**Product**
A frame kit for a small electric unmanned helicopter with one main rotor: chassis, rotor drive, blade controls, rotor head and payload mount. Motor and actuators are included.

**Who needs it**
Survey and inspection firms that build their own aircraft. They add blades, tail, landing gear, battery and autopilot.

**Targets**
- 150 kits a year.
- Works cost about €3,000, with under €10,000 of special tooling.
- Lift of a 7.5 kg aircraft at 2 g: 150 N.
- Rotor: 1,600 rpm, 10 N m continuous, 20 N m for seconds, from 44.4 V.
- Blade pitch: 11° collective each way, plus 6° cyclic at the same time.
- The rotor must run on if the motor stops.
- Payload 1 kg, isolated from vibration, with a clear view ahead and down.
- Mass 2.6 kg.
- Transport case: 760 x 180 x 380 mm, without blades, boom and gear.
- Outdoor use; random vibration of 0.04 g²/Hz.
- The motor can be changed in the field without cutting or unbonding anything.

**Must fit**
- Tail boom: 30 mm tube. The tail has its own motor, with leads inside the tube.
- Two quick-release blades on 14 mm spigots with 5 mm cross pins. Each pulls 3 kN and twists with up to 0.5 N m.
- Landing gear on M4 screws, ahead of and behind the mast.
- Gimbal: four M3 screws on a 76 mm circle.
- Lights or aerials of 100 g on the nose, on M3 holes 40 mm apart.

**Maker**
A small aircraft workshop with its own machining, bonding and assembly. Suppliers cover moulding, casting, forging, sheet metal, composites, printing, heat treatment and coating.

# The design

Heights are from the motor's underside; x is forward from the mast.

**What the loads come to**

- Lift is 7.5 kg x 2 x 9.81 = 147 N, so 150 N.
- The payload weighs 20 N at 2 g.
- The tail balances the rotor's torque, so the boom's root sees at most 10 N m lasting and about 22 N m at the motor's peak.
- A blade's 3 kN stays inside the rotor head.

**1. One belt stage, with the motor behind the mast**

Direct drive needs 10 N m from the motor. The chosen motor gives 1.2 N m from 424 g. Scaled by torque, a direct one would weigh about 3.5 kg, more than the whole kit may. An open gear pair would be compact, but it wants grease and a dust cover outdoors. A toothed belt runs dry and lets the motor sit 224 mm behind the mast, where it offsets part of the payload.

The motor turns at 400 rpm/V x 44.4 V = 17,760 rpm unloaded. At 80% of that, 1,600 rpm needs a ratio of 8.9. Pulleys of 19 and 168 teeth at 3 mm pitch give 8.84. The rotor gets 1.2 x 8.84 = 10.6 N m lasting and 22.1 N m at peak. The belt measures 162 mm across the large pulley, which therefore stands out of both side windows. A screwed-on cover on each side closes the window to hands. It stands 3 mm off the belt and takes 4.5 of the 9 mm that the transport case leaves there.

**2. Two idlers and a bearing for the shaft's free end**

A plain loop would cut through the chassis sides behind the pulley's windows and wrap the small pulley by only 143°. Two idlers on the belt's back draw it in and give about half a turn. The slack-side idler sits on a sprung bell crank. Its spring pulls 7 + 3.7 x 8.9 = 40 N at 17.5 mm from the pivot, which holds about 53 N in the slack run.

At peak torque the belt pulls 2.5 N m / 9.07 mm = 276 N more on the tight run, so the shaft sees about 382 N. Overhung by 34 mm, a 6 mm shaft would bend at about 610 MPa. A bridge therefore carries a bearing at the shaft's free end. The shaft slips into it, and the motor plate's 5 mm holes for M4 screws let that bearing line the motor up.

**3. A routed and bonded shell**

A moulded carbon shell would be lighter and stiffer, but its moulds would have to be paid back over 150 kits a year. Carbon slab needs no mould, yet most of a 12 mm slab becomes dust. The cost aim decides for phenolic laminate. The side frames are hollowed to 1.6 mm skins with flanges, and 2.5 mm decks sit in rebates. The price is stiffness and mass; see the check.

**4. A mast that carries lift at its lower bearing**

The mast is a 12 mm tube of 42CrMo4 with a 9 mm bore. At the 22 N m peak, torsion in the plain tube is about 97 MPa. At the edges of the cross bolts' holes the stress can reach four times that, about 390 MPa, against a yield point of about 900 MPa for the tempered steel. Fatigue at these holes is still to be worked out. Its bearings lie 82 mm apart. Lift passes from the clutch sleeve through a spacer and the lower bearing to a shoulder in the lower block, then through twelve M3 screws into the sides. The bearing's retaining ring carries none of it.

A one-way roller clutch in the pulley's hub lets the rotor run on. It is rated 66 N m against 22.1 N m at peak, so in a stiff housing it bears shocks of up to three times the peak. An 18 mm clutch rated 24.1 N m would save about 0.11 kg with its smaller hub and sleeve, but torque shocks can use up its margin of 9% and cost the aircraft its drive.

**5. Three servos round the mast**

Servos down in the chassis would need bell cranks, and each joint adds play. Instead three stand round the mast, 120° apart, in milled frames that also hold up the upper bearing block. Each drives the swashplate by one rod.

- Pitch: 8 mm of slide gives about 13° of collective. A 7.5° tilt adds about 7°.
- Servo travel: 8 + 48 sin 7.5° = 14.3 mm, which turns a 20 mm horn 46° from level.
- Running load: 0.5 N m on the blade is about 17 N in a pitch link and 16 N in a servo rod. That asks 0.32 N m of a servo rated 1.1 N m.
- Jam: 3.2 N m stall at 46° puts 3.2 / (0.020 cos 46°) = 230 N into one rod. A pitch link is loaded hard when two rods lift with 193 N each, their horns at 34°, and the third pulls down with 160 N: (2 x 193 - 160) / 2 + (2 x 193 x 24 + 160 x 48) / 66 = 370 N.

A bush in a slotted acetal guide stops the outer ring from turning. Two follower arms turn the inner ring with the mast.

**6. A head that carries the blades' pull**

Each spindle rocks on a 6 mm shoulder screw in a 10 mm long PTFE-lined bush: 3,000 / (6 x 10) = 50 MPa. Rubber rings centre it. A thrust bearing takes the pull from the grip, and an M6 screw holds it on the spindle: 3,000 / 20.1 = 149 MPa. Hub and grips are 7075. The pitch rods are turnbuckles, so blades are tracked without undoing a joint.

**7. Boom and payload at opposite ends**

Two slit rings, 31 mm between centres, grip the boom. Peak torque puts at most 22 / 0.031 = 710 N on each. A stop in the front ring leaves a 27 mm opening for the leads.

Under the belly the motor and landing gear would block the camera. The mount therefore stands off the nose as a fork open to the front. Four dampers rated 300 g each carry 1.2 kg. That is 11.8 N, less than the payload's 20 N at 2 g, which squeezes them and at worst sets the payload's ring down on their lugs. A bounce could then tear them out, so two slack steel cords hold the payload. Each hangs from the ring through a hole in the tray, and the stop at its lower end lets the ring rise 5 mm.

**Making**

- Laminate: routed from slab and sheet, with corner radii to suit the cutters; the motor duct is turned from tube.
- Aluminium blocks, rings and arms: milled from plate, most of them on a carrier that the second set-up faces off. No casting tools to pay for.
- Pulleys, spacers, mast and spindles: turned; the pulleys' grooves are milled and the mast is ground.
- Retaining rings, damper lugs and payload ring: laser cut, and bent where needed.
- Top deck and pulley's covers: printed in PA12, because their hollow forms would otherwise need moulds.
- Bought: motor, servos, belt, clutch, bearings, ball links, dampers, cords, spring and screws.

**Leads**

Three 4 mm motor leads run under the belt to a keyed socket on the rear keel tie. Servo leads pass over the lower block to sockets under the front deck.

**Assembly and service**

1. Bond the covers' threaded bars into the side frames. Close the frames over bulkhead, boom clamp, motor lugs, nose block and ties. Screw the bulkhead and nose block, and bond the rest; bond in inserts, decks and fin plate.
2. Pass the lower block in through the pulley's window, then fit the tower.
3. Lower in the servos and screw them from below.
4. Fit collar, main pulley, clutch sleeve and mast, then upper block and swashplate.
5. Fit tensioner, fixed idler and bridge. Lay in the belt, raise the motor into its loop, work the belt onto the large pulley and hook in the spring.
6. Fit top deck, servo rods, head, payload mount with its cords, and the pulley's covers.
7. Throughout, put thread lock on every screw that enters metal without a lock nut.

To change the motor, disconnect the battery and unplug the leads, take off the pulley's covers, unhook the spring, work the belt off the large pulley, which has no flanges, and undo four screws from below.

**Check against the brief**

- Volume, 150 a year: not shown until the hours for three kits a week are worked out; the processes need no moulds, and the only special profile is the wedge from which the payload bracket is sawn.
- Cost and tooling: not costed; parts, hours and tooling must be priced before release. Phenolic, milling from plate and printing serve the aim.
- Lift, 150 N: to be tested, because the phenolic shell is much less stiff than carbon. Its stress and sag are to be worked out first.
- Rotor speed and torque: the motor's rating gives 10.6 N m lasting and 22.1 N m peak at 8.84:1, so losses may take 0.6 N m of the lasting torque. The belt's peak pull, 276 + 53 = 329 N, is to be checked against its maker's limit, then tested.
- Pitch: met, about 13° collective with about 7° cyclic.
- Run-on: met by the clutch, which lets the mast outrun the pulley. Its rating supposes a steel housing, so its grip in the aluminium hub is to be tested.
- Payload: damper rating met at 1.2 kg in steady flight, not at 2 g, which needs dampers rated about 510 g each; isolation with those is to be worked out and tested.
- View: met; the fork is open ahead, and its prongs leave 74 mm free between them below the gimbal's ring.
- Mass, 2.6 kg: missed. The estimate is 3.15 kg, to be weighed. Carbon walls half as thick would save only about 0.25 kg of the laminate's 0.55 kg, so another 0.3 kg would have to come off other pieces. Question to the buyer: may the kit be 0.55 kg too heavy?
- Size: met, about 690 x 171 x 342 mm over the pulley's covers, with the rotor head turned lengthwise and its grips flapped up.
- Outdoor use and vibration: to be tested, once the shell's resonances are worked out and the buyer has named the weather.
- Motor change: met; twelve screws, eight of them in the pulley's covers, free it and no bonded piece is parted.
- Boom, gear, gimbal and nose fittings: met in size, at 30 mm, M4, 76 mm and 40 mm. The boom clamp's bond must be worked out for 710 N.
- Blade fitting: met in size, 14 mm with 5 mm pins, and for twist, which asks 0.32 N m of the servos' 1.1 N m; the 3 kN pull is to be tested, after the thrust bearing's rating and the head's fatigue are checked.

The first flight frame should be compared with one routed from carbon laminate. That costs more, but it is much stiffer, so its walls could then be made thinner to save mass.

design.py (build123d, millimetres) builds the pieces and their assembly, and ends with product, the parts list, where each made piece names the folder of its shop programs. Its other words: bodies: what moves as one, the first standing still; joins: how the copies of a body hold; joints: a tree, each at 0 in the pose drawn; loops: pins that close a linkage; couples: gears, screws, belts and cables; springs: their two ends; cables: drawn only; order: each copy with the way it comes from, and how far; show: about six seconds of the product at work; stands: false if it is held, hung or bolted down; mounted: what a wall, door or bench holds; bends: pressed aside as the other moves; part_of: the larger machine; carries: the load of its use; yearly: how many are made in a year; spec: the ratings, loads, sizes and flows of such a product; drives: what moves each axis; tools: tool points with their payload; tolerances: datums, sizes and fits that matter, by piece. Part 1 of 4:

FILE: design.py
"""Frame kit of an electric unmanned helicopter: chassis, belt drive, servo cage, rotor head and payload mount."""

import functools
import math

from build123d import *

# +x is the nose, the mast stands on the origin, and z = 0 is the motor's underside.

# ---- Shop sizes
CLEAR = {2.5: 2.9, 3: 3.4, 4: 4.5, 6: 6.6}  # clearance holes, ISO 273
PITCH = {2.5: 0.45, 3: 0.5, 4: 0.7, 5: 0.8, 6: 1}  # coarse threads
SUNK_HEAD = {3: 6.72, 4: 8.96}  # ISO 10642
LEAD_IN = 0.4
PIN_PRESS, PRESS = 0.02, 0.04  # interference of dowels, and of cups and flanges
BEARING_PRESS = 0.01  # the seats come out as fit M7; the rings go in with retaining compound
SLIP = 0.02  # a shaft that slides into its bearings is this much under size
CORNER = 3.5  # inside corners of milled pockets
SMALL_CORNER, TIGHT_CORNER = 2, 1.7

HALF = 48  # outer faces of the side frames
INNER = 36  # their inner faces
SLAB = HALF - INNER
SKIN, FLANGE = 1.6, 2
PLATE = 2.5  # decks and walls
BOND = 0.1
KEEL_Z, DECK_Z = 70, 140
NOSE_DECK_Z = DECK_Z - PLATE
TAIL_X = -296
STEP_X = 176
NOSE_TIP = (258, 94)
NOSE_RAKE = 26
NOSE_TOP_X = NOSE_TIP[0] - (NOSE_DECK_Z - NOSE_TIP[1]) * math.tan(math.radians(NOSE_RAKE))
FIN_FOOT, FIN_TOP = (-265, DECK_Z), (-284, 162)
SHOULDER_Z, SHOULDER_X, SHOULDER_IN = 121, -181, 9  # the tail's sides lean in above this line
LUG_Z = 45.5
EDGE_BEVEL = 3
LEDGE, REBATE = 3, 1  # rebates for the decks, and for the fin plate and the tower's walls
DECK_HALF = INNER + LEDGE - BOND
FIN_WINDOW = [(-289, 153), (-291, 124), (-259, 124)]
MOTOR_WINDOW = (-253, -184, 96, 117)
PULLEY_WINDOW = [(-83, 78), (83, 78), (83, 114), (-83, 114)]
BAY_WINDOW = [(103, 84.5), (212, 84.5), (231, 105), (224, 119), (179, 119), (174, 123), (103, 123)]
TOWER_NOTCH = (-47, 60, 125, 150)
TAIL_RECESS = (-305, -273.5, 65, 116)
RECESS_DEPTH = 0.8
BOOM_SCREW_X, BOOM_SCREW_ZS = -288, (56, 82, 103)
LOW_ROW_Z = 77
REAR_INSERT_XS, FRONT_INSERT_XS = (-257, -168), (163.5, 217.5)  # the landing gear's inserts straddle the mast
INSERT_XS = REAR_INSERT_XS + FRONT_INSERT_XS
INSERT_D, BOSS_TOP = 6.5, 84
SEAT_DEPTH = 5  # the rear inserts' bosses and the keel ties' pads lie this far behind the inner face
NOSE_SCREW_X, NOSE_SCREW_ZS = 240.5, (99, 111)
DUCT_D, DUCT_WALL, DUCT_DEPTH = 58, 1.5, 13
KEEL_TIE_W, KEEL_TIE_XS, TIE_PAD_TOP = 16, (91, -136), 77
BAY_HOLES = [(95.5, 100), (95.5, 110)]  # for the buyer's equipment
HATCH = (-173, -97, -35, 35)

# ---- Tail boom: two slit rings, a stop and a cross bolt hold the buyer's 30 mm tube; its tail motor's leads run inside it
BOOM_D, BOOM_WALL, BOOM_Z = 30, 2.5, 97
BULKHEAD_T, PAD_H = 10, 9
BOOM_BAR = (BOOM_SCREW_ZS[2] - PAD_H / 2, BOOM_SCREW_ZS[2] + PAD_H / 2)  # each ring hangs on a bar; its lower half is the jaw
LEG_Y, SLIT, JAW_Z, PINCH_Y = 27, 3.5, 89, 20
CROSS_BOLT_Z, CROSS_BOLT_L = 80, 40
CLAMP_X = REAR_INSERT_XS[0] + BULKHEAD_T / 2  # the front ring's front face
CLAMP_WEB, CLAMP_HEAD, BOOM_STOP = 4, (119, 127), 1.5

# ---- Tower
TOWER_X = 6.5
TOWER_FOOT, TOWER_HEAD = (87, 136), (61.5, 210.5)  # half length and height
TOWER_INNER, TOWER_OUTER = 41, 60
SILL_Z, SILL_LOW_Z = 133, 115
TOWER_WINDOW_HALF = (52, 43)  # at the sill and at the top
TOWER_LEAN, WAIST_SLOPE = 9, 11.5
TOWER_SCREW_DXS, TOWER_SCREW_Z, TOWER_SCREW_Y = (51.5, 62.5, 73.5), 122, 55
TOP_DECK_Z = 220
TOP_DECK_PLAN = [(-107, 35), (-50, 48), (-43, 49), (-38, 56), (-3, 67), (24, 57), (41, 50), (68, 45), (101, 29)]
TOP_DECK_SIDE = [(-107, 212), (-58, TOWER_HEAD[1]), (70, TOWER_HEAD[1]), (101, 208.5), (101, 211), (42, TOP_DECK_Z), (-46, TOP_DECK_Z), (-107, 215.5)]
DECK_SCREW_Y, PEG_PLAY = 60.5, 0.2

# ---- Belt drive: HTD 3M, 15 wide, 19 to 168 teeth
BELT_PITCH, BELT_W, BELT_Z = 3, 15, 104
BELT_LAND, BELT_BACK = 0.38, 0.8  # from the pitch line
BELT_TOOTH, TOOTH_IN = 0.87, 0.28  # a tooth's radius, and its centre from the land
MOTOR_TEETH, MAIN_TEETH = 19, 168
MOTOR_R, MAIN_R = (n * BELT_PITCH / math.tau for n in (MOTOR_TEETH, MAIN_TEETH))
GROOVE_D, GROOVE_IN, TIP_R = 1.9, 0.33, 0.3  # the HTD 3M groove: 1.28 deep, with rounded tips
FACE_W = BELT_W + 1
MOTOR_X = -224
MOTOR_D, MOTOR_H, MOTOR_SHAFT, MOTOR_PCD = 56, 70, 6, 30
MOTOR_SHAFT_TOP, MOTOR_FLAT = 125, 2.5
MOTOR_PLATE_T, MOTOR_PLATE_HALF, PLATE_SCREW_Y = 3, 34.5, 30.5
PLATE_FLOAT = 5  # holes with room, so that the counter bearing lines the motor up before its plate is tightened
PINION_HUB_D, PINION_HUB_H = 24, 12
PINION_Z = BELT_Z - FACE_W / 2 - PINION_HUB_H
PINION_SPIGOT, PINION_FLANGE_T = 12, 2
WEB_Z, WEB_T, SPOKES, SPOKE_W = 107, 3, 6, 7
HUB_SPIGOT, HUB_FLANGE, HUB_FLANGE_T, HUB_PCD = 36, 48, 16.5, 42  # the flange backs the clutch's cup where the rollers wedge
CLUTCH = (25, 32, 30)  # HFL2530
CLUTCH_Z, HUB_FOOT, PULLEY_WASHER = 82.5, 82, (26, 37, 1)
IDLER_D, IDLER_H = 17, 17
IDLER = (-136, 18.1)  # one on each side of the belt, where they take up its 768 mm
IDLER_BEARING = (6, 13, 5)
IDLER_GAP = IDLER_H - 2 * IDLER_BEARING[2]
COUNTER_BEARING = IDLER_BEARING  # on the free end of the motor's shaft
BRIDGE_Z, BRIDGE_T, BRIDGE_SCREW_Y = MOTOR_SHAFT_TOP - COUNTER_BEARING[2], 6, 24
COVER_GAP, COVER_WALL, COVER_SLANT = 3, 1.5, 57  # the pulley's covers; their ends slant with the belt's runs
COVER_HALF, COVER_ZS, COVER_T = 92.5, (75.5, 114.5), 2  # the plate round the window, under the tower's side
COVER_FLOOR, COVER_ROOF = 92.5, 118
COVER_SCREW_X, COVER_SCREW_ZS, COVER_BAR_T = 88.5, (82, 91), 5

# ---- Belt tensioner
PIVOT = (-118.5, -40.5)
SPRING_POST, ANCHOR_POST = (-126, -58), (-168.5, -58)
POST_D, POST_H, POST_GROOVE = 6, 20, (5, 1.6)
CHEEK_T = 3
CHEEK_ZS = (BELT_Z - POST_H / 2 - CHEEK_T, BELT_Z + POST_H / 2)
TENSIONER_T = 3
TENSIONER_SCREW_XS, TENSIONER_ROW = (-153, -140, -125, -111), 18.75
TENSIONER_WINDOW = (-147, -115, BELT_Z - 15, BELT_Z + 15)
ANCHOR_SCREW_X = -178
BAR_H, BAR_DEPTH = 7, 10
PIVOT_PIN, PIVOT_SLEEVE_D, PIVOT_STEP_D = 4, 8, 7
SPRING_D, SPRING_WIRE, SPRING_COILS = 9.5, 1.4, 17
SPRING_FREE = (SPRING_COILS + 1) * SPRING_WIRE + 2 * (SPRING_D - 2 * SPRING_WIRE)  # inside the hooks
SPRING_L = SPRING_POST[0] - ANCHOR_POST[0] + POST_GROOVE[0]  # over the far sides of the posts' grooves, where it pulls 40 N
BRACKET_SCREW_DX, BRACKET_HALF, RIB_T = 7, 11, 4

# ---- Mast and servo cage
MAST_D, MAST_BORE, MAST_Z = 12, 9, (71, 310)
MAST_PLAY = 0.05  # ground this much under size; plated it is 0.03 under, so that the swashplate slides
MAST_BOLT = (22, 14.5)  # M4: length, and the plain shank that lies in both walls of the mast
MAST_BOLT_SHANK, MAST_BOLT_HOLE = 3.95, 4.03  # a fitted bolt in reamed holes
MAST_BEARING = (12, 24, 6)
LOWER_BLOCK_Z, UPPER_BLOCK_Z = (117, 127), (201, 205)
CAGE_FLOOR = 3
KEEPER_T = 1.52  # retaining rings lap 1 mm or more over the bearings' rings, all round
MAST_KEEPER = (21.5, 35, 15, 3)  # bore, outside, radius and number of its screws
SLEEVE_BOLT_Z, SLEEVE_HEAD_D, SLEEVE_FLATS, SLEEVE_PLAY = 75, 19, 16, 0.2
SLEEVE_DISC, WASHER_STEP = (35, 1.2), 0.8  # when the rotor overruns, the pulley rests on a washer that this step centres
FLAT_ROOT_R = 0.76  # no sharp corner in hardened steel
RELIEF_R, RELIEF_DEPTH = 0.5, 0.6  # where the grinding wheel runs out
COLLAR_Z, COLLAR_H, COLLAR_D, COLLAR_SCREW_R = 136, 8, 26, 9
SERVO_ANGLES = (0, 120, 240)
SERVO_R, SERVO_Z = 29, 155  # the output shaft
SERVO_W, SERVO_H, SERVO_LOW = 20, 48, 10
SERVO_V = (11, 51)  # the case, along the shaft from the plane of the rod
FRAME_V, FRAME_HALF = (20, 26), 14
EAR_T, EAR_OUT, EAR_HOLE_U = 2.5, 3.5, 5
EAR_HOLE_ZS = (-SERVO_LOW - EAR_OUT, SERVO_H - SERVO_LOW + EAR_OUT)
FOOT_SCREW_US = (18, SERVO_R)
FRAME_MID = sum(FRAME_V) / 2
HORN_L, HORN_T = 20, 4.5
SWASH_MIDDLE = 7  # the swashplate stands this far under the middle of its travel, where the horns lie level
HORN_DROP = math.degrees(math.asin(SWASH_MIDDLE / HORN_L))
SPLINE_D, SPLINE_TEETH = 5.9, 25
GUIDE_Y, GUIDE_T, GUIDE_W, GUIDE_H, GUIDE_SCREW_X = 49.5, 5, 12, 64, 3
GUIDE_SLOT_L = 46
GUIDE_ARM_Y, GUIDE_BUSH = (40, 47), (6, 8)  # a bush on a shoulder screw runs in the guide's slot

# ---- Swashplate and links
SWASH_Z = 235.5
INNER_R, OUTER_R = 33, 48  # the circles of the link balls
BALL_D, BALL_SEAT, BALL_STAND, LUG_T = 7, 2.7, 5, 5
EYE_D, EYE_T, EYE_L, ROD_D, STUD_L = 11, 3.5, 16, 6, 8
SWASH_BALL = (12, 22, 7, 10, 18)  # GE12C: bore, outside, outer width, ball width, sphere
SWASH_BEARING = (30, 37, 4)
SWASH_SPIGOT = SWASH_BEARING[0] - SLIP  # the thin bearings are tight in the outer ring only, and slide onto the inner one
SWASH_RING_D, SWASH_RING_Z = 50, (-17.5, -8.5)
INNER_KEEPER, OUTER_KEEPER = (20.4, 32, 12.7, 4), (35, 47.5, 21.2, 4)
NUT_T, ADJUST = 1.5, 1.5  # a pitch rod's lock nut, and the free thread at each of its ends

# ---- Rotor head
HEAD_Z, BARREL_D, BARREL_HALF = 320.5, 24, 45
FLAP_X, CONING = 17, 2.5
FLAP_Z = HEAD_Z - 1
FLAP_BOLT, FLAP_SHOULDER, FLAP_NECK, FLAP_THREAD = 6, 25, 2.4, 9.5  # ISO 7379; the thread's length includes its neck
FLAP_SEAT_Y = (FLAP_SHOULDER + FLAP_NECK) / 2  # so that the nut clamps the hub on full thread
STEM_Z, STEM_D, STEM_HALF, HUB_BOLT_Z = 280, 20, 8, 286
STEM_SLIT, STEM_SLIT_Z = 1.2, 300  # the bolt draws the stem shut on the mast
FOLLOWER_PIVOT, ELBOW = (8.5, 296), (37, 274)
FOLLOWER_L = math.dist(FOLLOWER_PIVOT, ELBOW)
DROP_L = math.dist(ELBOW, (INNER_R, SWASH_Z))
PIVOT_BEARING, PIVOT_PROUD = (3, 7, 3), 0.5  # the inner ring stands proud on both sides
DROP_T, ELBOW_HALF = 7, 8
# Along a spindle, from its flap bolt
KNUCKLE_BORE, DAMPER_BORE, DAMPER_RING, DAMPER_AS = 13, 18, (11, 4), (19, 24.6)
DAMPER_GROOVE, DAMPER_ROOT_A = 4.6, 15.7
GRIP_A, GRIP_PLAY = (30, 84), 0.2
GRIP_D, GRIP_END_D, GRIP_FLAT, PAD_END = 24, 31, 13, 52
GRIP_BEARING, GRIP_BEARING_AS = (10, 19, 5), (30, 50)
SHIM_T, THRUST, END_WASHER_T = 0.5, (10, 18, 5.5), 2
THRUST_A = GRIP_BEARING_AS[1] + GRIP_BEARING[2] + SHIM_T
SPINDLE_END = THRUST_A + THRUST[2]
PLUG_A, STUB_D, STUB_END, STUB_PIN_A, STUB_PIN = 67, 14, 108.5, 93, (5, 22)  # the hardened pin bends at 250 MPa under a blade's pull
STUB_COLLAR_D, STUB_BORE = 21, (9, 8)
STOP_PIN, STOP_PIN_AT, STOP_PIN_PROUD = (2.5, 8), (-6.2, -10.7), 3.5  # ends the blade's locking turn
STUB_SCREW_A, STUB_SCREW_LEAN, STUB_SCREW_R = 71, 35, 12
PITCH_BALL_Z, PITCH_ARM_RISE = 303.5, 8
PITCH_ARM_H, PITCH_ARM_T, PITCH_SCREW_XS = 9, 4.5, (55, 64.5)
TONGUE_W, TONGUE_H, TONGUE_PLAY = 5, 1.5, 0.05  # a tongue on the pitch arm fits a keyway in the grip

# ---- Payload mount. On the nose: s runs up the slope from its tip, n stands out of it
NOSE_STAND = 5
NOSE_PLATE_S, NOSE_PLATE_HALF = (-20, 37), 42
SPACER_SS, SPACER_Y, SPACER_D, SPACER_L = (-10.5, 31), 36, 9, 13.5
CROSS_BAR_W, CROSS_BAR_T, CROSS_BAR_SHIFT = 17, 3, 4
WEDGE_HALF, WEDGE_S, WEDGE_YS = 34, 9, (-14, 14)
NOSE_PLATE_SCREW_S, NOSE_PLATE_SCREW_Y = 24, 20
TRAY_Z, TRAY_T, TRAY_SCREW_X, TRAY_SCREW_YS = 114.5, 4, 264.5, (-28, 0, 28)
DAMPER_X, DAMPER_Z, DAMPER_R, DAMPER_LEAN = 336, 136.5, 57.5, 40  # DAMPER_R: from the middle, on the diagonals
DAMPER_ANGLES = (45, 135, 225, 315)
DAMPER_D, DAMPER_SEAT, DAMPER_NECK = 22, 9.5, 9
SHEET, BEND_R, TAB_W = 1.9, 2, 17
RING_Z, RING_D, RING_BORE = 150, 72, 54
LUG_SCREW_R, LUG_SCREW_V = 66, 4.5
CORD_Y, CORD_D, CORD_STOP, CORD_SLACK = 43.5, 1.5, (5, 4), 5  # steel cords that hold the payload if a damper tears out

# ---- Leads
LEAD_D, CLIP_LEAD_Z = 2.5, 3

UP = (Align.CENTER, Align.CENTER, Align.MIN)
X, Y, Z = Vector(1, 0, 0), Vector(0, 1, 0), Vector(0, 0, 1)


def sin(degrees):
    return math.sin(math.radians(degrees))


def cos(degrees):
    return math.cos(math.radians(degrees))


def tan(degrees):
    return math.tan(math.radians(degrees))


def turned(x, y, degrees):
    """The point (x, y), turned about the origin."""
    return x * cos(degrees) - y * sin(degrees), x * sin(degrees) + y * cos(degrees)


def facing(at, way):
    """A place whose z points that way."""
    return Plane(at, z_dir=way).location


# ---- Frames of reference
NOSE = Plane((NOSE_TIP[0], 0, NOSE_TIP[1]), x_dir=Y, z_dir=(cos(NOSE_RAKE), 0, sin(NOSE_RAKE))).location  # x across, y = s, z = n
SPINDLE = Pos(FLAP_X, 0, FLAP_Z) * Rot(0, -CONING, 0)  # x along the spindle
PITCH_ARM = Pos(0, 0, PITCH_BALL_Z) * Rot(0, -PITCH_ARM_RISE, 0)  # x along the arm, from its ball
PITCH_SCREWS = [(SPINDLE.inverse() * PITCH_ARM * Pos(x, -GRIP_FLAT, 0)).position for x in PITCH_SCREW_XS]
STUB_SCREW_WAY = Vector(0, -sin(STUB_SCREW_LEAN), cos(STUB_SCREW_LEAN))
DAMPER = Pos(DAMPER_R, 0, DAMPER_Z) * Rot(0, DAMPER_LEAN, 0)  # z along a damper, from the mount's middle
SERVO_ROD_L = math.hypot(OUTER_R - SERVO_R - HORN_L * cos(HORN_DROP), SWASH_Z + SWASH_MIDDLE - SERVO_Z)
PITCH_ROD_L = PITCH_BALL_Z - SWASH_Z


# ---- Sketches and features that many pieces use
def outline(points, radius=0):
    """A polygon with rounded corners; a third number in a point is that corner's own radius."""
    area = sum(a[0] * b[1] - b[0] * a[1] for a, b in zip(points, points[1:] + points[:1]))
    points = points if area > 0 else points[::-1]
    with BuildSketch(mode=Mode.PRIVATE) as shape:
        Polygon(*[p[:2] for p in points], align=None)
        for p in points:
            if r := (p[2] if len(p) > 2 else radius):
                fillet(shape.vertices().sort_by_distance((*p[:2], 0))[0], r)
    return shape.sketch


def window(x0, x1, y0, y1, radius=CORNER):
    return outline([(x0, y0), (x1, y0), (x1, y1), (x0, y1)], radius)


def both_sides(points):
    """Points at +y, closed by their mirror image."""
    return points + [(p[0], -p[1], *p[2:]) for p in reversed(points)]


def both_ends(points):
    """Points at +x, closed by their mirror image."""
    return points + [(-p[0], *p[1:]) for p in reversed(points)]


def blend(sketch, radius):
    """Rounds a sketch's sharp inside corners, as the cutter leaves them."""
    face = sketch.faces()[0]
    hollow = []
    for corner in face.vertices():
        a, b = [(e @ 0.001 if (e @ 0 - Vector(corner)).length < 1e-4 else e @ 0.999) - Vector(corner) for e in face.edges() if corner in e.vertices()][:2]
        middle = a.normalized() + b.normalized()
        if middle.length > 0.1 and not face.is_inside(Vector(corner) + middle * 0.1):
            hollow.append(corner)
    return face.fillet_2d(radius, hollow)


def prism(sketch, start, end, plane=Plane.XY, mode=Mode.ADD):
    """Extrudes a sketch, or several, between two levels over a plane."""
    faces = [plane.offset(start) * face for one in (sketch if isinstance(sketch, list) else [sketch]) for face in one.faces()]
    extrude(faces, amount=end - start, dir=plane.z_dir, mode=mode)


def pocket(sketch, start, end, plane=Plane.XY):
    prism(sketch, start, end, plane, Mode.SUBTRACT)


def spin(profile, axis=Axis.Z, mode=Mode.ADD):
    """Revolves (radius, length) points about X or Z."""
    flat = Plane.XZ * outline(profile) if axis == Axis.Z else outline([(p[1], p[0], *p[2:]) for p in profile])
    revolve(flat, axis, mode=mode)


def drill(profile, at, way):
    """Takes a tool of that profile out at a point, or at each of a list of points."""
    tool = Solid.revolve((Plane.XZ * outline(profile)).face(), 360, Axis.Z)
    with Locations(*[facing(p, way) for p in (at if isinstance(at, list) else [at])]):
        add(tool, mode=Mode.SUBTRACT)


def bore(at, way, d, depth, chamfer_by=0):
    """A flat-ended hole from a point on a face, with a lead-in or a countersink."""
    mouth = [(d / 2 + chamfer_by, 0), (d / 2, chamfer_by)] if chamfer_by else [(d / 2, 0)]
    drill([(0, 0), *mouth, (d / 2, depth), (0, depth)], at, way)


def sunk(at, way, size, depth):
    """A clearance hole for a countersunk screw."""
    bore(at, way, CLEAR[size], depth, (SUNK_HEAD[size] - CLEAR[size]) / 2)


def tapped(at, way, size, depth):
    """A blind thread, and the tap drill's hole beyond it."""
    core, end = (size - PITCH[size]) / 2, depth + 2 * PITCH[size]
    drill([(0, 0), (size / 2, 0), (size / 2, depth), (core, depth), (core, end), (0, end + core / tan(59))], at, way)


def blind(at, way, d, depth):
    """A drilled hole that ends in the drill's point."""
    drill([(0, 0), (d / 2, 0), (d / 2, depth), (0, depth + d / 2 / tan(59))], at, way)


def slot(at, length, width, rotation=0):
    with BuildSketch(mode=Mode.PRIVATE) as shape:
        with Locations(at):
            SlotOverall(length, width, rotation)
    return shape.sketch


def rebate(a, b):
    """A strip along the edge from a to b, which reaches a plate's thickness into the left of it."""
    a, b = Vector(a), Vector(b)
    left = Z.cross(b - a).normalized() * PLATE
    return outline([tuple(p)[:2] for p in (a - left, b - left, b + left, a + left)])


def tube_profile(inside, outside, start, end, edge=0):
    """The section of a ring, with its outer edges broken."""
    rim = [(outside / 2 - edge, start), (outside / 2, start + edge), (outside / 2, end - edge), (outside / 2 - edge, end)] if edge else [(outside / 2, start), (outside / 2, end)]
    return [(inside / 2, start), *rim, (inside / 2, end)]


# ---- Chassis
@functools.cache
def side_frame():
    """The right side frame lying flat: x along the chassis, y its height, z = 0 its inner face."""
    lean = SHOULDER_IN / (FIN_TOP[1] - SHOULDER_Z)
    with BuildPart() as shoulder:  # what the tail's leaning side and its run-out take away
        prism(outline([(SHOULDER_Z, SLAB), (170, SLAB - lean * (170 - SHOULDER_Z)), (170, SLAB)]), TAIL_X - 1, SHOULDER_X, Plane.YZ)
        split(bisect_by=Plane((SHOULDER_X, 0, SLAB), z_dir=(-sin(18), 0, cos(18))), keep=Keep.TOP)
    with BuildPart() as frame:
        prism(outline([(-273, KEEL_Z), (229, KEEL_Z), NOSE_TIP, (NOSE_TOP_X, NOSE_DECK_Z), (STEP_X + 5, NOSE_DECK_Z), (STEP_X, DECK_Z), (-273, DECK_Z)]), 0, SLAB)
        chamfer([e for e in frame.faces().sort_by(Axis.Z)[-1].edges() if e.center().Y > 110], EDGE_BEVEL)
        prism(outline([(TAIL_X, LUG_Z, 2), (-284, LUG_Z, 2), (-259, KEEL_Z), (-259, SHOULDER_Z), FIN_FOOT, FIN_TOP, (TAIL_X + 3, FIN_TOP[1]), (TAIL_X, SHOULDER_Z)]), 0, SLAB)
        add(shoulder.part, mode=Mode.SUBTRACT)
        pocket([outline(w, SMALL_CORNER) for w in (FIN_WINDOW, BAY_WINDOW, PULLEY_WINDOW)] + [window(*w, SMALL_CORNER) for w in (MOTOR_WINDOW, TOWER_NOTCH)], 0, SLAB)
        pocket(window(*TAIL_RECESS), SLAB - RECESS_DEPTH, SLAB)
        pocket(window(MOTOR_WINDOW[0] - 4, MOTOR_WINDOW[1] + 2, MOTOR_WINDOW[2] - 6, MOTOR_WINDOW[3] + 3), SLAB - RECESS_DEPTH / 2, SLAB)
        # The inside is hollowed to a skin, with flanges at the rims and bosses at the screws
        low, top, rail = KEEL_Z + FLANGE, DECK_Z - 2 * PLATE, BAY_WINDOW[0][1] - FLANGE
        boss = lambda x, half, high, r: [(x - half, low, r), (x - half, high, r), (x + half, high, r), (x + half, low, r)]
        tail = TAIL_RECESS[1] + 2.5  # behind this the skin is thicker, under the recess
        keel = [(tail, BOSS_TOP), *boss(REAR_INSERT_XS[0], 7, BOSS_TOP, CORNER)[2:], *boss(REAR_INSERT_XS[1], 7, BOSS_TOP, CORNER),
                *[p for x in sorted(KEEL_TIE_XS) for p in boss(x, KEEL_TIE_W / 2 + 3.5, TIE_PAD_TOP, 2.2)]]
        bay = [(FRONT_INSERT_XS[0] - 6, low), (FRONT_INSERT_XS[0] - 6, rail), (101, rail), (101, 125), (172, 125), (172, top)]
        roof = [(TOWER_NOTCH[1] + 2, top), (TOWER_NOTCH[1] + 2, 150), (TOWER_NOTCH[0] - 2, 150), (TOWER_NOTCH[0] - 2, top), (-178, top), (-178, SHOULDER_Z), (tail, SHOULDER_Z)]
        pocket(outline([*keel, *bay, *roof], CORNER), 0, SLAB - SKIN)
        pocket(window(-281, REAR_INSERT_XS[0] - 7, low, SHOULDER_Z), 0, SLAB - SKIN - RECESS_DEPTH)
        pocket([window(FRONT_INSERT_XS[0] + 6, FRONT_INSERT_XS[1] - 6, low, rail), window(180, 229, 121, top - PLATE), outline([(218, 87), (231, 75), (246, 87), (231, 96)], CORNER)], 0, SLAB - SKIN)
        pocket(window(CLAMP_X + 4, -170, 110, top), 0, 7)
        # Seats for the boom clamp, the motor lugs, the keel ties, the fin plate and the decks
        pocket([window(-275, KEEL_TIE_XS[1] + 18, low, BOSS_TOP + 6), window(KEEL_TIE_XS[0] - 18, KEEL_TIE_XS[0] + 18, low, TIE_PAD_TOP + 4)], 0, SEAT_DEPTH)
        pocket([slot((x, low + (PLATE + BOND) / 2), KEEL_TIE_W + PLATE + BOND, PLATE + BOND) for x in KEEL_TIE_XS], 0, SLAB - SKIN)
        pocket(slot((CLAMP_X - CLAMP_WEB / 2, sum(CLAMP_HEAD) / 2), CLAMP_HEAD[1] - CLAMP_HEAD[0] + CLAMP_WEB + 2 * BOND, CLAMP_WEB + 2 * BOND, 90), 0, LEDGE)
        pocket(rebate(FIN_FOOT, tuple(Vector(FIN_TOP) * 1.2 - Vector(FIN_FOOT) * 0.2)), 0, REBATE)
        pocket(outline([(FIN_FOOT[0] - 4, DECK_Z - PLATE, SMALL_CORNER), (STEP_X - 5, DECK_Z - PLATE, SMALL_CORNER), (STEP_X - 1, NOSE_DECK_Z - PLATE, SMALL_CORNER), (250, NOSE_DECK_Z - PLATE), (250, 150), (FIN_FOOT[0] - 4, 150)]), 0, LEDGE)
        sunk([(BOOM_SCREW_X, z, SLAB - RECESS_DEPTH * (z > TAIL_RECESS[2])) for z in BOOM_SCREW_ZS], -Z, 4, SLAB)
        sunk([(NOSE_SCREW_X, z, SLAB) for z in NOSE_SCREW_ZS], -Z, 3, SLAB)
        bore([(x, LOW_ROW_Z, SLAB) for x in INSERT_XS], -Z, INSERT_D, SLAB, 1)
        bore([(x, z, SLAB) for x, z in BAY_HOLES], -Z, CLEAR[2.5], SLAB, 0.8)
        bore([(x, TOWER_SCREW_Z, SLAB) for x in tower_screw_xs()], -Z, CLEAR[3], SLAB)
        bore([(side * COVER_SCREW_X, z, SLAB) for side in (-1, 1) for z in COVER_SCREW_ZS], -Z, CLEAR[3], SLAB)
    return frame.part


def tower_screw_xs():
    return [TOWER_X + side * dx for side in (-1, 1) for dx in TOWER_SCREW_DXS]


def tensioner_screws():
    return [(x, BELT_Z + side * TENSIONER_ROW) for side in (-1, 1) for x in TENSIONER_SCREW_XS]


def make_right_frame():
    with BuildPart() as frame:
        add(side_frame())
        pocket(window(TENSIONER_WINDOW[0], TENSIONER_WINDOW[1] + 4, *TENSIONER_WINDOW[2:], SMALL_CORNER), 0, SLAB)
        bore([(x, z, SLAB) for x, z in [*tensioner_screws(), (ANCHOR_SCREW_X, BELT_Z)]], -Z, CLEAR[3], SLAB)
    return frame.part


def make_left_frame():
    with BuildPart() as frame:
        add(mirror(side_frame(), Plane.XY, mode=Mode.PRIVATE))
        bore([(IDLER[0] + side * BRACKET_SCREW_DX, BELT_Z, -SLAB) for side in (-1, 1)], Z, CLEAR[3], SLAB)  # for the fixed idler
    return frame.part


def make_tower_side():
    """Lying flat: x along the chassis, y the height, z from the middle plane outward."""
    top = TOWER_HEAD[1]
    half = [(TOWER_WINDOW_HALF[0], SILL_Z, 4), (TOWER_WINDOW_HALF[1], top), TOWER_HEAD, TOWER_FOOT, (89, 122, 3), (84, SILL_LOW_Z, 3)]
    with BuildPart() as side:
        prism(outline(both_ends(half)), TOWER_INNER, TOWER_OUTER)
        split(bisect_by=Plane((0, SILL_Z, TOWER_OUTER), z_dir=(0, tan(TOWER_LEAN), 1)), keep=Keep.BOTTOM)
        for end in (-1, 1):
            waist = (end * TOWER_WINDOW_HALF[0], SILL_Z, TOWER_OUTER)
            split(bisect_by=Plane(waist, z_dir=(end * tan(WAIST_SLOPE), 0, 1)), keep=Keep.BOTTOM)
            split(bisect_by=Plane(waist, z_dir=(end * tan(WAIST_SLOPE), tan(TOWER_LEAN), 1)), keep=Keep.BOTTOM)
            split(bisect_by=Plane((end * TOWER_HEAD[0], top, TOWER_INNER + 2.3), z_dir=(end * cos(TOWER_RAKE), sin(TOWER_RAKE) + 0.08, 1)), keep=Keep.BOTTOM)
            for corners, floor in (([(53.5, 143), (80, 143), (70, 172), (50, 172)], 48.5), ([(50, 174), (69.5, 174), (59.5, 204), (46.5, 204)], 45.5)):
                pocket(outline([(end * x, z) for x, z in corners], CORNER), TOWER_INNER, floor)
            edge = [(end * TOWER_FOOT[0], TOWER_FOOT[1]), (end * (TOWER_HEAD[0] - 3 * tan(TOWER_RAKE)), top + 3)]
            pocket(rebate(*edge[::end]), TOWER_INNER, TOWER_INNER + REBATE)  # for the tower's wall
            pocket(slot((end * TOWER_SCREW_DXS[1], TOWER_SCREW_Z), TOWER_SCREW_DXS[2] - TOWER_SCREW_DXS[0] + 8, 8), TOWER_SCREW_Y, TOWER_OUTER)
        bore([(x - TOWER_X, TOWER_SCREW_Z, TOWER_SCREW_Y) for x in tower_screw_xs()], -Z, CLEAR[3], 2 * SLAB)
        pocket(window(-100, 100, 100, DECK_Z), TOWER_INNER, HALF)  # it stands on the side frame and laps over its face
        pocket(window(-44, 44, 100, 150), HALF, TOWER_OUTER - 4)
    return side.part


TOWER_RAKE = math.degrees(math.atan2(TOWER_FOOT[0] - TOWER_HEAD[0], TOWER_HEAD[1] - TOWER_FOOT[1]))
TOWER_WALL_L = (TOWER_HEAD[1] - DECK_Z) / cos(TOWER_RAKE) - 1
FIN_RAKE = math.degrees(math.atan2(FIN_FOOT[0] - FIN_TOP[0], FIN_TOP[1] - FIN_FOOT[1]))
FIN_PLATE_L = math.dist(FIN_FOOT, FIN_TOP) - 3


def make_tower_wall():
    """Front and rear of the tower, in the sides' rebates and standing on the deck: x across, y down the slope from the top."""
    with BuildPart() as wall:
        prism(window(-TOWER_INNER - REBATE, TOWER_INNER + REBATE, 0, TOWER_WALL_L, 0), 0, PLATE)
        pocket(window(-29, 29, 9, TOWER_WALL_L - 3.5, 6), 0, PLATE)
    return wall.part


def make_fin_plate():
    """The sloping front of the tail fin: x across, y up the slope."""
    with BuildPart() as plate:
        prism(window(-INNER - REBATE, INNER + REBATE, 0, FIN_PLATE_L, 0), -PLATE, 0)
        pocket(window(-30, 30, 4, FIN_PLATE_L - 4), -PLATE, 0)
    return plate.part


def make_rear_deck():
    with BuildPart() as deck:
        prism(window(FIN_FOOT[0], TOWER_X - TOWER_FOOT[0] + 9, -DECK_HALF, DECK_HALF, 0), 0, PLATE)
        pocket(window(*HATCH, SMALL_CORNER), 0, PLATE)
        with Locations((MOTOR_X, 0)):
            Hole(DUCT_D / 2 + DUCT_WALL)
        with Locations(*[(x, y) for x in (MOTOR_X - 32, MOTOR_X + 28, HATCH[0] - 7, HATCH[1] + 7) for y in (-26, 26)]):
            Hole(CLEAR[2.5] / 2)  # for the buyer's equipment
    return deck.part


def make_front_deck():
    with BuildPart() as deck:
        prism(window(TOWER_X + TOWER_FOOT[0] - 9, STEP_X + 2, -DECK_HALF, DECK_HALF, 0), 0, PLATE)
        pocket(window(100, STEP_X - 6, *HATCH[2:], SMALL_CORNER), 0, PLATE)
    return deck.part


def make_nose_deck():
    with BuildPart() as deck:
        prism(window(STEP_X, NOSE_TOP_X, -DECK_HALF, DECK_HALF, 0), 0, PLATE)
        pocket(window(STEP_X + 6, NOSE_TOP_X - 7, *HATCH[2:], SMALL_CORNER), 0, PLATE)
    return deck.part


def make_keel_tie():
    """Across the chassis, in mortises on the side frames' lower flanges"""
    with BuildPart() as tie:
        prism(window(-KEEL_TIE_W / 2, KEEL_TIE_W / 2, SKIN + BOND - HALF, HALF - SKIN - BOND, 0), 0, PLATE)
    return tie.part


def make_motor_duct():
    """Leads the cooling air from the deck to the motor; its top is at z = 0."""
    inside, outside = DUCT_D / 2, DUCT_D / 2 + DUCT_WALL - BOND / 2
    with BuildPart() as duct:
        spin([(inside, -DUCT_DEPTH), (outside, -DUCT_DEPTH), (outside, -PLATE - 2), (outside + 2, -PLATE - 2), (outside + 2, -PLATE), (outside, -PLATE), (outside, 0), (inside, 0)])
    return duct.part


def make_gear_insert():
    """Bonded M4 insert for the landing gear; its face is at z = 0."""
    r = INSERT_D / 2 - 0.03
    with BuildPart() as insert:
        spin([(2, 0), (r + 0.8, 0), (r + 0.8, -0.2), (r, -1), (r, LEAD_IN - SLAB), (r - LEAD_IN, -SLAB), (2, -SLAB)])
    return insert.part


def boom_ring(*more):
    """The ring round the boom, with the block that its pinch screw draws together."""
    with BuildSketch(mode=Mode.PRIVATE) as shape:
        with Locations((0, BOOM_Z)):
            Circle(BOOM_D / 2 + BOOM_WALL)
        for sketch in (window(0, LEG_Y - SLIT, JAW_Z, BOOM_BAR[1], 0), *more):
            add(sketch)
    return blend(shape.sketch, TIGHT_CORNER)


def slit_boom_ring():
    """Frees the jaw, and makes the pinch screw's holes."""
    pocket(window(0, LEG_Y, BOOM_BAR[0] - SLIT, BOOM_BAR[0], TIGHT_CORNER), 0, BULKHEAD_T)
    bore((PINCH_Y, JAW_Z, BULKHEAD_T / 2), Y, CLEAR[3], BOOM_BAR[0] - JAW_Z)
    bore((PINCH_Y, BOOM_BAR[0], BULKHEAD_T / 2), Y, 3, PAD_H)


def make_boom_bulkhead():
    """The boom's rear clamp: x across, y the height, z forward from its rear face. Only its top shows."""
    top, web, middle, boss = FIN_TOP[1], 2.5, BULKHEAD_T / 2, CROSS_BOLT_Z + CROSS_BOLT_L
    foot = BOOM_SCREW_ZS[0] - PAD_H / 2
    with BuildPart() as bulkhead:
        prism(outline(both_ends([(LEG_Y, BOOM_BAR[0], TIGHT_CORNER), (LEG_Y, foot), (INNER, foot), (INNER, top)])), 0, web)
        pocket(outline(both_ends([(3.5, boss, 0), (3.5, 116, 3), (30, 116), (30, top - 6)]), 6), 0, web)
        prism(window(-INNER, INNER, top - 3, top, 0), 0, BULKHEAD_T - 1)
        prism([window(side * LEG_Y, side * INNER, z - PAD_H / 2, z + PAD_H / 2, 0) for side in (-1, 1) for z in BOOM_SCREW_ZS[:2]], 0, BULKHEAD_T)
        prism(boom_ring(window(-INNER, INNER, *BOOM_BAR, 0), window(-3.5, 3.5, BOOM_Z, boss, 0)), 0, BULKHEAD_T)
        pocket(window(-10, 10, CROSS_BOLT_Z - 2, CROSS_BOLT_Z, 0), 0, BULKHEAD_T)  # the cross bolt's seat
        bore((0, BOOM_Z, BULKHEAD_T), -Z, BOOM_D, BULKHEAD_T)
        bore((0, BOOM_Z, 0), Z, BOOM_D, web, LEAD_IN)
        slit_boom_ring()
        bore((0, BOOM_Z, middle), -Y, CLEAR[3], BOOM_D)
        bore((0, BOOM_Z, middle), Y, 3, boss - BOOM_Z)
        for side in (-1, 1):
            bore([(side * INNER, z, middle) for z in BOOM_SCREW_ZS[:2]], -side * X, 4, INNER - LEG_Y)
            tapped((side * INNER, BOOM_SCREW_ZS[2], middle), -side * X, 4, 10)
    return bulkhead.part


def motor_foot(side):
    """Lies on a side frame's flange. A gear insert dowels it, and the motor plate is screwed up against it."""
    under, flange, end = KEEL_Z + MOTOR_PLATE_T, KEEL_Z + FLANGE, INNER + SEAT_DEPTH - BOND
    corners = [(LEG_Y, under), (MOTOR_PLATE_HALF + 0.5, under), (INNER + 1, flange), (end, flange), (end, BOSS_TOP + 1), (LEG_Y, BOSS_TOP + 1)]
    prism(outline([(side * x, y) for x, y in corners]), 0, BULKHEAD_T)
    blind((side * end, LOW_ROW_Z, BULKHEAD_T / 2), -side * X, INSERT_D, SEAT_DEPTH + 0.3)
    tapped((side * PLATE_SCREW_Y, under, BULKHEAD_T / 2), Y, 4, 8.3)


def make_boom_clamp():
    """The boom's front clamp and stop, which also carries the motor plate and the shaft bridge: x across, y the height, z back from its front face."""
    low, high = CLAMP_HEAD
    ear, inner = INNER + LEDGE - BOND, BRIDGE_SCREW_Y - 4.5
    half = [(LEG_Y, BOOM_BAR[0], TIGHT_CORNER), (LEG_Y, BOSS_TOP), (INNER - BOND, BOSS_TOP), (INNER - BOND, low, TIGHT_CORNER), (ear, low), (ear, high), (inner, high, 3), (inner, low, 3),
            (LEG_Y, low, 3), (LEG_Y, BOOM_BAR[1], 3)]
    with BuildPart() as clamp:
        prism(outline(both_ends(half)), 0, CLAMP_WEB)
        prism(boom_ring(), 0, BULKHEAD_T)
        bore((0, BOOM_Z, BULKHEAD_T), -Z, BOOM_D, BULKHEAD_T - BOOM_STOP, LEAD_IN)
        bore((0, BOOM_Z, 0), Z, BOOM_D - 2 * BOOM_STOP, BOOM_STOP)
        slit_boom_ring()
        for side in (-1, 1):
            motor_foot(side)
            sunk((side * BRIDGE_SCREW_Y, BRIDGE_Z + BRIDGE_T / 2, CLAMP_WEB), -Z, 3, CLAMP_WEB)
    return clamp.part


def make_motor_lug():
    """Carries a front corner of the motor plate."""
    with BuildPart() as lug:
        motor_foot(1)
    return lug.part


def make_top_deck():
    skin = [(x, z - 2) for x, z in TOP_DECK_SIDE[4:]]
    with BuildPart() as hollow:
        prism(outline([(101, 200), *skin, (-107, 200)]), -70, 70, Plane.XZ)
        prism(outline(both_sides([(-104, 33), (-58, 43), (-58, 37), (-40, 37), (-34, 48), (-36, 54.5), (-7, 63), (-7, 50), (7, 50), (7, 60), (40, 47.5), (44, 37), (70, 37), (70, 41), (98, 27)])), 200, TOP_DECK_Z, mode=Mode.INTERSECT)
    with BuildPart() as deck:
        prism(outline(both_sides(TOP_DECK_PLAN), 2), 200, TOP_DECK_Z)
        prism(outline(TOP_DECK_SIDE), -70, 70, Plane.XZ, Mode.INTERSECT)
        add(hollow.part, mode=Mode.SUBTRACT)
        with Locations(*[(0, side * DECK_SCREW_Y, UPPER_BLOCK_Z[1]) for side in (-1, 1)]):
            Cylinder(4, 8, align=UP)
        reach = TOWER_HEAD[0] - PLATE * cos(TOWER_RAKE) - PEG_PLAY  # a peg in each corner of the tower takes the upper bearing's side load
        prism([window(TOWER_X + end * (reach - 7), TOWER_X + end * reach, side * 37, side * (TOWER_INNER - PEG_PLAY), 1) for end in (-1, 1) for side in (-1, 1)], TOWER_HEAD[1] - 4.5, TOWER_HEAD[1])
        with BuildSketch(Plane.XY.offset(TOWER_HEAD[1] - 1)):  # the way of the swashplate, its rods and its guide
            Circle(45)
            with PolarLocations(0, len(SERVO_ANGLES)):
                with Locations((42, 3)):
                    RectangleRounded(27, 23, 8)
            with Locations((0, GUIDE_Y - 1)):
                RectangleRounded(GUIDE_W + 2, 2 * GUIDE_T + 4, 1)
        extrude(amount=SLAB, mode=Mode.SUBTRACT)
        for side in (-1, 1):
            bore((0, side * DECK_SCREW_Y, TOP_DECK_Z), -Z, CLEAR[3], 20)
            bore((0, side * DECK_SCREW_Y, TOP_DECK_Z), -Z, 6.2, 3)
        pocket(window(-5, 5, GUIDE_Y, DECK_SCREW_Y + 1.5, 1), TOP_DECK_Z - 1.5, TOP_DECK_Z)  # the guide pin's head dips in here
    return deck.part


# ---- Payload mount
NOSE_SCREWS = [(NOSE.inverse() * Pos(NOSE_SCREW_X, 0, z)).position for z in NOSE_SCREW_ZS]
WEDGE_FACE = NOSE_STAND + PLATE
WEDGE_SEAT = WEDGE_FACE + 11.5


def make_nose_block():
    """In the nose's frame. It ties the side frames together and carries the payload"""
    back = NOSE_STAND - 6.5
    with BuildPart() as block:
        prism(window(-INNER, INNER, 5, 27.5, 0), -17.5, NOSE_STAND)
        pocket(window(8 - INNER, INNER - 8, 0, 40, 0), -20, back)
        for side in (-1, 1):
            bore([(side * INNER, p.Y, p.Z) for p in NOSE_SCREWS], -side * X, 3, 8)
        with Locations(*[(y, WEDGE_S) for y in WEDGE_YS], *[(side * NOSE_PLATE_SCREW_Y, NOSE_PLATE_SCREW_S) for side in (-1, 1)]):
            Hole(3 / 2)
    return block.part


def make_nose_plate():
    with BuildPart() as plate:
        prism(window(-NOSE_PLATE_HALF, NOSE_PLATE_HALF, *NOSE_PLATE_S, 3), 0, PLATE)
        pocket(window(-27, 27, -13, 2), 0, PLATE)
        with Locations(*[(side * SPACER_Y, s) for side in (-1, 1) for s in SPACER_SS], *[(y, WEDGE_S) for y in WEDGE_YS], *[(side * NOSE_PLATE_SCREW_Y, NOSE_PLATE_SCREW_S) for side in (-1, 1)]):
            Hole(CLEAR[3] / 2)
    return plate.part


def wedge_section():
    """(s, n) corners of the payload bracket; its top is level, under the tray."""
    top = lambda n: (TRAY_Z - NOSE_TIP[1] - n * sin(NOSE_RAKE)) / cos(NOSE_RAKE)
    return [(4.5, WEDGE_FACE), (top(WEDGE_FACE), WEDGE_FACE), (top(WEDGE_SEAT), WEDGE_SEAT), (4.5, WEDGE_SEAT)]


TRAY_SCREWS = [(NOSE.inverse() * Pos(TRAY_SCREW_X, y, TRAY_Z)).position for y in TRAY_SCREW_YS]
PLUMB = Vector(0, -cos(NOSE_RAKE), -sin(NOSE_RAKE))  # straight down, in the nose's frame


def make_payload_bracket():
    """In the nose's frame: a wedge between the nose plate and the tray."""
    with BuildPart() as bracket:
        prism(outline(wedge_section()), -WEDGE_HALF, WEDGE_HALF, Plane.YZ)
        with Locations(*[(y, WEDGE_S) for y in WEDGE_YS]):
            Hole(CLEAR[3] / 2, 2 * WEDGE_SEAT)
        tapped(TRAY_SCREWS, PLUMB, 3, 7)
    return bracket.part


def make_nose_spacer():
    with BuildPart() as spacer:
        spin(tube_profile(3, SPACER_D, 0, SPACER_L, LEAD_IN))
    return spacer.part


def make_cross_bar():
    """Across the nose, on two spacers."""
    with BuildPart() as bar:
        prism(window(-NOSE_PLATE_HALF, NOSE_PLATE_HALF, CROSS_BAR_SHIFT - CROSS_BAR_W / 2, CROSS_BAR_SHIFT + CROSS_BAR_W / 2, 3), 0, CROSS_BAR_T)
        with Locations(*[(side * SPACER_Y, 0) for side in (-1, 1)], *[(side * 20, CROSS_BAR_SHIFT + 2) for side in (-1, 1)]):
            Hole(CLEAR[3] / 2)
    return bar.part


def lug_screws():
    """From the middle of the mount."""
    return [turned(LUG_SCREW_R, side * LUG_SCREW_V, a) for a in DAMPER_ANGLES for side in (-1, 1)]


def make_payload_tray():
    """A fork, open to the front, from the middle of the mount."""
    back, bolts = 259 - DAMPER_X, TRAY_SCREW_X - DAMPER_X
    half = [(back, 47, 3), (-57, 47, 3), (-50, 54.5, 3), (-37, 54.5, 3), (-32, 50, 3), (32, 50, 3), (37, 54.5, 3), (46.5, 54.5, 3), (54.5, 46.5, 3), (54.5, 37, 3), (-46, 37, 8), (-62, 22, 8)]
    with BuildPart() as tray:
        prism(outline(both_sides(half)), 0, TRAY_T)
        with Locations(*lug_screws(), *[(0, side * CORD_Y) for side in (-1, 1)]):
            Hole(CLEAR[2.5] / 2)
        with Locations(*[(bolts, y) for y in TRAY_SCREW_YS]):
            Hole(CLEAR[3] / 2)
    return tray.part


def damper_seat(along):
    """(radius, height) of a point on a damper's axis."""
    return DAMPER_R + along * sin(DAMPER_LEAN), DAMPER_Z + along * cos(DAMPER_LEAN)


def bent_strip(flat_end, corner, tip):
    """The section of a strip bent once by the dampers' lean, from three points on its underside."""
    up = [Vector(b[1] - a[1], a[0] - b[0]).normalized() for a, b in ((flat_end, corner), (corner, tip))]
    up = [v * math.copysign(SHEET, v.Y) for v in up]
    knee = (up[0] + up[1]) / (1 + cos(DAMPER_LEAN))
    over = [tuple(Vector(p) + v)[:2] for p, v in ((tip, up[1]), (corner, knee), (flat_end, up[0]))]
    under, upper = (BEND_R + SHEET, BEND_R) if tip[1] > corner[1] else (BEND_R, BEND_R + SHEET)
    return outline([flat_end, (*corner, under), tip, over[0], (*over[1], upper), over[2]])


def tab_end(seat, way):
    """Rounds the end of a tab about the damper's hole; way is +1 for a tab that points outward."""
    with BuildSketch(mode=Mode.PRIVATE) as scrap:
        Rectangle(TAB_W, 2 * TAB_W, align=(Align.MIN if way > 0 else Align.MAX, Align.CENTER))
        Circle(TAB_W / 2, mode=Mode.SUBTRACT)
        Circle(DAMPER_NECK / 2)
    pocket(scrap.sketch, -1, SHEET + 1, Plane(seat))


LUG_Z0, LUG_END = TRAY_Z + TRAY_T, LUG_SCREW_R + 4
LUG_SEAT, RING_SEAT = damper_seat(-DAMPER_SEAT - SHEET), damper_seat(DAMPER_SEAT)
LUG_KNEE = LUG_SEAT[0] + (LUG_SEAT[1] - LUG_Z0) / tan(DAMPER_LEAN)
RING_KNEE = RING_SEAT[0] - (RING_Z - RING_SEAT[1]) / tan(DAMPER_LEAN)
GIMBAL_HOLE_R = 38


def make_damper_lug():
    """x from the middle of the mount; its foot lies on z = 0."""
    seat = (LUG_SEAT[0], LUG_SEAT[1] - LUG_Z0)
    tip = (seat[0] - TAB_W * 0.6 * cos(DAMPER_LEAN), seat[1] + TAB_W * 0.6 * sin(DAMPER_LEAN))
    with BuildPart() as lug:
        prism(bent_strip((LUG_END, 0), (LUG_KNEE, 0), tip), -TAB_W / 2, TAB_W / 2, Plane.XZ)
        tab_end(Pos(seat[0], 0, seat[1]) * Rot(0, DAMPER_LEAN, 0), -1)
        for side in (-1, 1):
            bore((LUG_SCREW_R, side * LUG_SCREW_V, 0), Z, CLEAR[2.5], SHEET)
    return lug.part


def ring_plan(reach):
    """The payload ring seen from above, with arms out to that radius."""
    with BuildSketch(mode=Mode.PRIVATE) as plan:
        Circle(RING_D / 2)
        Rectangle(2 * reach, TAB_W)
        Rectangle(TAB_W, 2 * reach)
        SlotOverall(2 * CORD_Y + 10, 10, 45)  # ears for the cords, above the tray's prongs
    with BuildSketch(mode=Mode.PRIVATE) as ring:
        add(blend(plan.sketch, 8))
        Circle(RING_BORE / 2, mode=Mode.SUBTRACT)
        with PolarLocations(CORD_Y, 2, start_angle=45):
            Circle(CLEAR[2.5] / 2, mode=Mode.SUBTRACT)
        with PolarLocations(GIMBAL_HOLE_R, 4):
            Circle(CLEAR[3] / 2, mode=Mode.SUBTRACT)
    return ring.sketch


def make_payload_ring():
    """Its underside lies on z = 0, its arms along x and y."""
    seat = (RING_SEAT[0], RING_SEAT[1] - RING_Z)
    tip = (seat[0] + TAB_W * 0.6 * cos(DAMPER_LEAN), seat[1] - TAB_W * 0.6 * sin(DAMPER_LEAN))
    with BuildPart() as tab:
        prism(bent_strip((RING_KNEE - 4, 0), (RING_KNEE, 0), tip), -TAB_W / 2, TAB_W / 2, Plane.XZ)
        tab_end(Pos(seat[0], 0, seat[1]) * Rot(0, DAMPER_LEAN, 0), 1)
    with BuildPart() as ring:
        prism(ring_plan(RING_KNEE - 3), 0, SHEET)
        with PolarLocations(0, 4):
            add(tab.part)
    return ring.part


def make_payload_cord():
    """Hangs from its upper stop, which stands on the payload ring at z = 0, and runs down through the tray."""
    low, stop = TRAY_Z - CORD_SLACK - CORD_STOP[1] - RING_Z - SHEET, CORD_STOP[0] / 2
    with BuildPart() as cord:
        spin([(0, low), (CORD_D / 2, low), (CORD_D / 2, 0), (stop, 0), (stop, CORD_STOP[1]), (0, CORD_STOP[1])])
    return cord.part


# ---- Drive
def toothed(radius, teeth):
    """A pulley's section, from its pitch radius; a groove lies on +x."""
    with BuildSketch(mode=Mode.PRIVATE) as section:
        Circle(radius - BELT_LAND)
        with PolarLocations(radius - BELT_LAND - GROOVE_IN, teeth):
            Circle(GROOVE_D / 2, mode=Mode.SUBTRACT)
        fillet(section.vertices(), TIP_R)
    return section.sketch

def motor_screws():
    return [turned(MOTOR_PCD / 2, 0, 45 + 90 * k) for k in range(4)]


def plate_screws():
    return [(x, side * PLATE_SCREW_Y) for x in REAR_INSERT_XS for side in (-1, 1)]


def make_motor_plate():
    """An H, from the motor's axis."""
    rear, front, rail = REAR_INSERT_XS[0] - MOTOR_X - 5, REAR_INSERT_XS[1] - MOTOR_X + 5, LEG_Y - 2
    half = [(-18, rail, 8), (rear, rail, 2), (rear, MOTOR_PLATE_HALF, 2), (front, MOTOR_PLATE_HALF, 2), (front, rail, 2), (20, rail, 8)]
    with BuildPart() as plate:
        prism(outline(both_sides(half)), 0, MOTOR_PLATE_T)
        pocket([window(-11, 13, side * 17, side * rail) for side in (-1, 1)], 0, MOTOR_PLATE_T)  # cooling air
        Hole(8)
        with Locations(*motor_screws()):
            Hole(CLEAR[4] / 2)
        with Locations(*[(x - MOTOR_X, y) for x, y in plate_screws()]):
            Hole(PLATE_FLOAT / 2)
    return plate.part


def make_shaft_bridge():
    """Carries the counter bearing, from the motor's axis."""
    back, y = CLAMP_X - MOTOR_X, BRIDGE_SCREW_Y
    half = [(-9.5, 6, CORNER), (back + 8, y - 3.5, CORNER), (back, y - 3.5), (back, y + 3.5), (back + 12, y + 3.5, CORNER), (10, 5.5, 9)]
    with BuildPart() as bridge:
        prism(outline(both_sides(half)), 0, BRIDGE_T)
        bore((0, 0, 0), Z, COUNTER_BEARING[1] - BEARING_PRESS, COUNTER_BEARING[2], LEAD_IN)
        Hole(COUNTER_BEARING[1] / 2 - 1)
        tapped([(back, side * y, BRIDGE_T / 2) for side in (-1, 1)], X, 3, 7)
    return bridge.part


def make_motor_pulley():
    top = PINION_HUB_H + FACE_W
    with BuildPart() as pulley:
        spin([(0, 0), (PINION_HUB_D / 2 - LEAD_IN, 0), (PINION_HUB_D / 2, LEAD_IN), (PINION_HUB_D / 2, PINION_HUB_H), (0, PINION_HUB_H)])
        prism(toothed(MOTOR_R, MOTOR_TEETH), PINION_HUB_H, top)
        spin([(0, top), ((PINION_SPIGOT + PRESS) / 2, top), ((PINION_SPIGOT + PRESS) / 2, top + PINION_FLANGE_T + 3.6), (PINION_SPIGOT / 2 - LEAD_IN, top + PINION_FLANGE_T + 4), (0, top + PINION_FLANGE_T + 4)])
        bore((0, 0, 0), Z, MOTOR_SHAFT, 40, LEAD_IN)
        for way in (X, Y):  # set screws, the first on the shaft's flat
            bore(Z * PINION_HUB_H / 2, way, 4, PINION_HUB_D)
    return pulley.part


def make_pulley_flange():
    with BuildPart() as flange:
        spin([(PINION_SPIGOT / 2, 0), (MOTOR_R + 0.5, 0), (PINION_HUB_D / 2, 0.5), (PINION_HUB_D / 2, PINION_FLANGE_T), (8, PINION_FLANGE_T), (8, PINION_FLANGE_T + 4), (PINION_SPIGOT / 2, PINION_FLANGE_T + 4)])
    return flange.part


def pulley_screws():
    return [turned(HUB_PCD / 2, 0, k * 360 / SPOKES) for k in range(SPOKES)]


def make_main_pulley():
    """Its middle plane is z = 0. Web and spokes are"""
    rim, web = MAIN_R - 3.5, WEB_Z - BELT_Z
    with BuildSketch() as gaps:
        Circle(rim - 1.5)
        Circle(HUB_FLANGE / 2 + 2.5, mode=Mode.SUBTRACT)
        with PolarLocations(rim / 2, SPOKES):
            Rectangle(rim, SPOKE_W, mode=Mode.SUBTRACT)
        fillet(gaps.vertices(), 5)
    with BuildPart() as pulley:
        prism(toothed(MAIN_R, MAIN_TEETH), -FACE_W / 2, FACE_W / 2)
        bore(Z * web, -Z, 2 * rim, FACE_W)
        bore(Z * (web + WEB_T), Z, 2 * rim, FACE_W)
        pocket(gaps.sketch, web, web + WEB_T)
        Hole(HUB_SPIGOT / 2)
        with PolarLocations(HUB_PCD / 2, SPOKES):
            Hole(CLEAR[3] / 2)
    return pulley.part


def cover_plan(r, foot):
    """From y = foot outward; its three sides lie at the distance r from the mast."""
    across = lambda y: (r - y * sin(COVER_SLANT)) / cos(COVER_SLANT)
    return outline(both_ends([(across(r), r), (across(foot), foot)]))


def make_pulley_cover():
    """Closes the left window round the pulley; half a turn puts it on the right."""
    r, step = MAIN_R + BELT_BACK + COVER_GAP, TOWER_OUTER + 1
    low, top = COVER_ZS
    under = top - 1.3
    with BuildPart() as cover:
        prism(window(-COVER_HALF, COVER_HALF, low, top, 3), -HALF - COVER_T, -HALF, Plane.XZ)
        prism(cover_plan(r + COVER_WALL, HALF), COVER_FLOOR, top)
        prism(cover_plan(r + COVER_WALL, step), top, COVER_ROOF)  # higher where the tower leaves room
        pocket(cover_plan(r, HALF - 1), COVER_FLOOR + COVER_WALL, under)
        pocket(cover_plan(r, step + COVER_WALL), under, COVER_ROOF - COVER_WALL)
        bore([(side * COVER_SCREW_X, HALF + COVER_T, z) for side in (-1, 1) for z in COVER_SCREW_ZS], -Y, CLEAR[3], COVER_T)
    return cover.part


def make_cover_bar():
    """Bonded inside a side frame's skin, it takes two of a cover's screws: y is the height."""
    with BuildPart() as bar:
        prism(window(-3.5, 3.5, COVER_SCREW_ZS[0] - 3.5, COVER_SCREW_ZS[1] + 3.5, 0), 0, COVER_BAR_T)
        with Locations(*[(0, z) for z in COVER_SCREW_ZS]):
            Hole(3 / 2)
    return bar.part


def make_pulley_hub():
    """Carries the one-way clutch, whose cup stops short of the thrust washer"""
    seat, r, top = WEB_Z - HUB_FOOT, HUB_SPIGOT / 2 - 0.02, CLUTCH_Z + CLUTCH[2] - HUB_FOOT
    with BuildPart() as hub:
        spin([(0, 0), (r - LEAD_IN, 0), (r, LEAD_IN), (r, seat - HUB_FLANGE_T), (HUB_FLANGE / 2, seat - HUB_FLANGE_T), (HUB_FLANGE / 2, seat), (r, seat), (r, top - LEAD_IN), (r - LEAD_IN, top), (0, top)])
        bore(Z * top, -Z, CLUTCH[1] - PRESS, top, LEAD_IN)
        tapped([(x, y, seat) for x, y in pulley_screws()], -Z, 3, 8)
    return hub.part
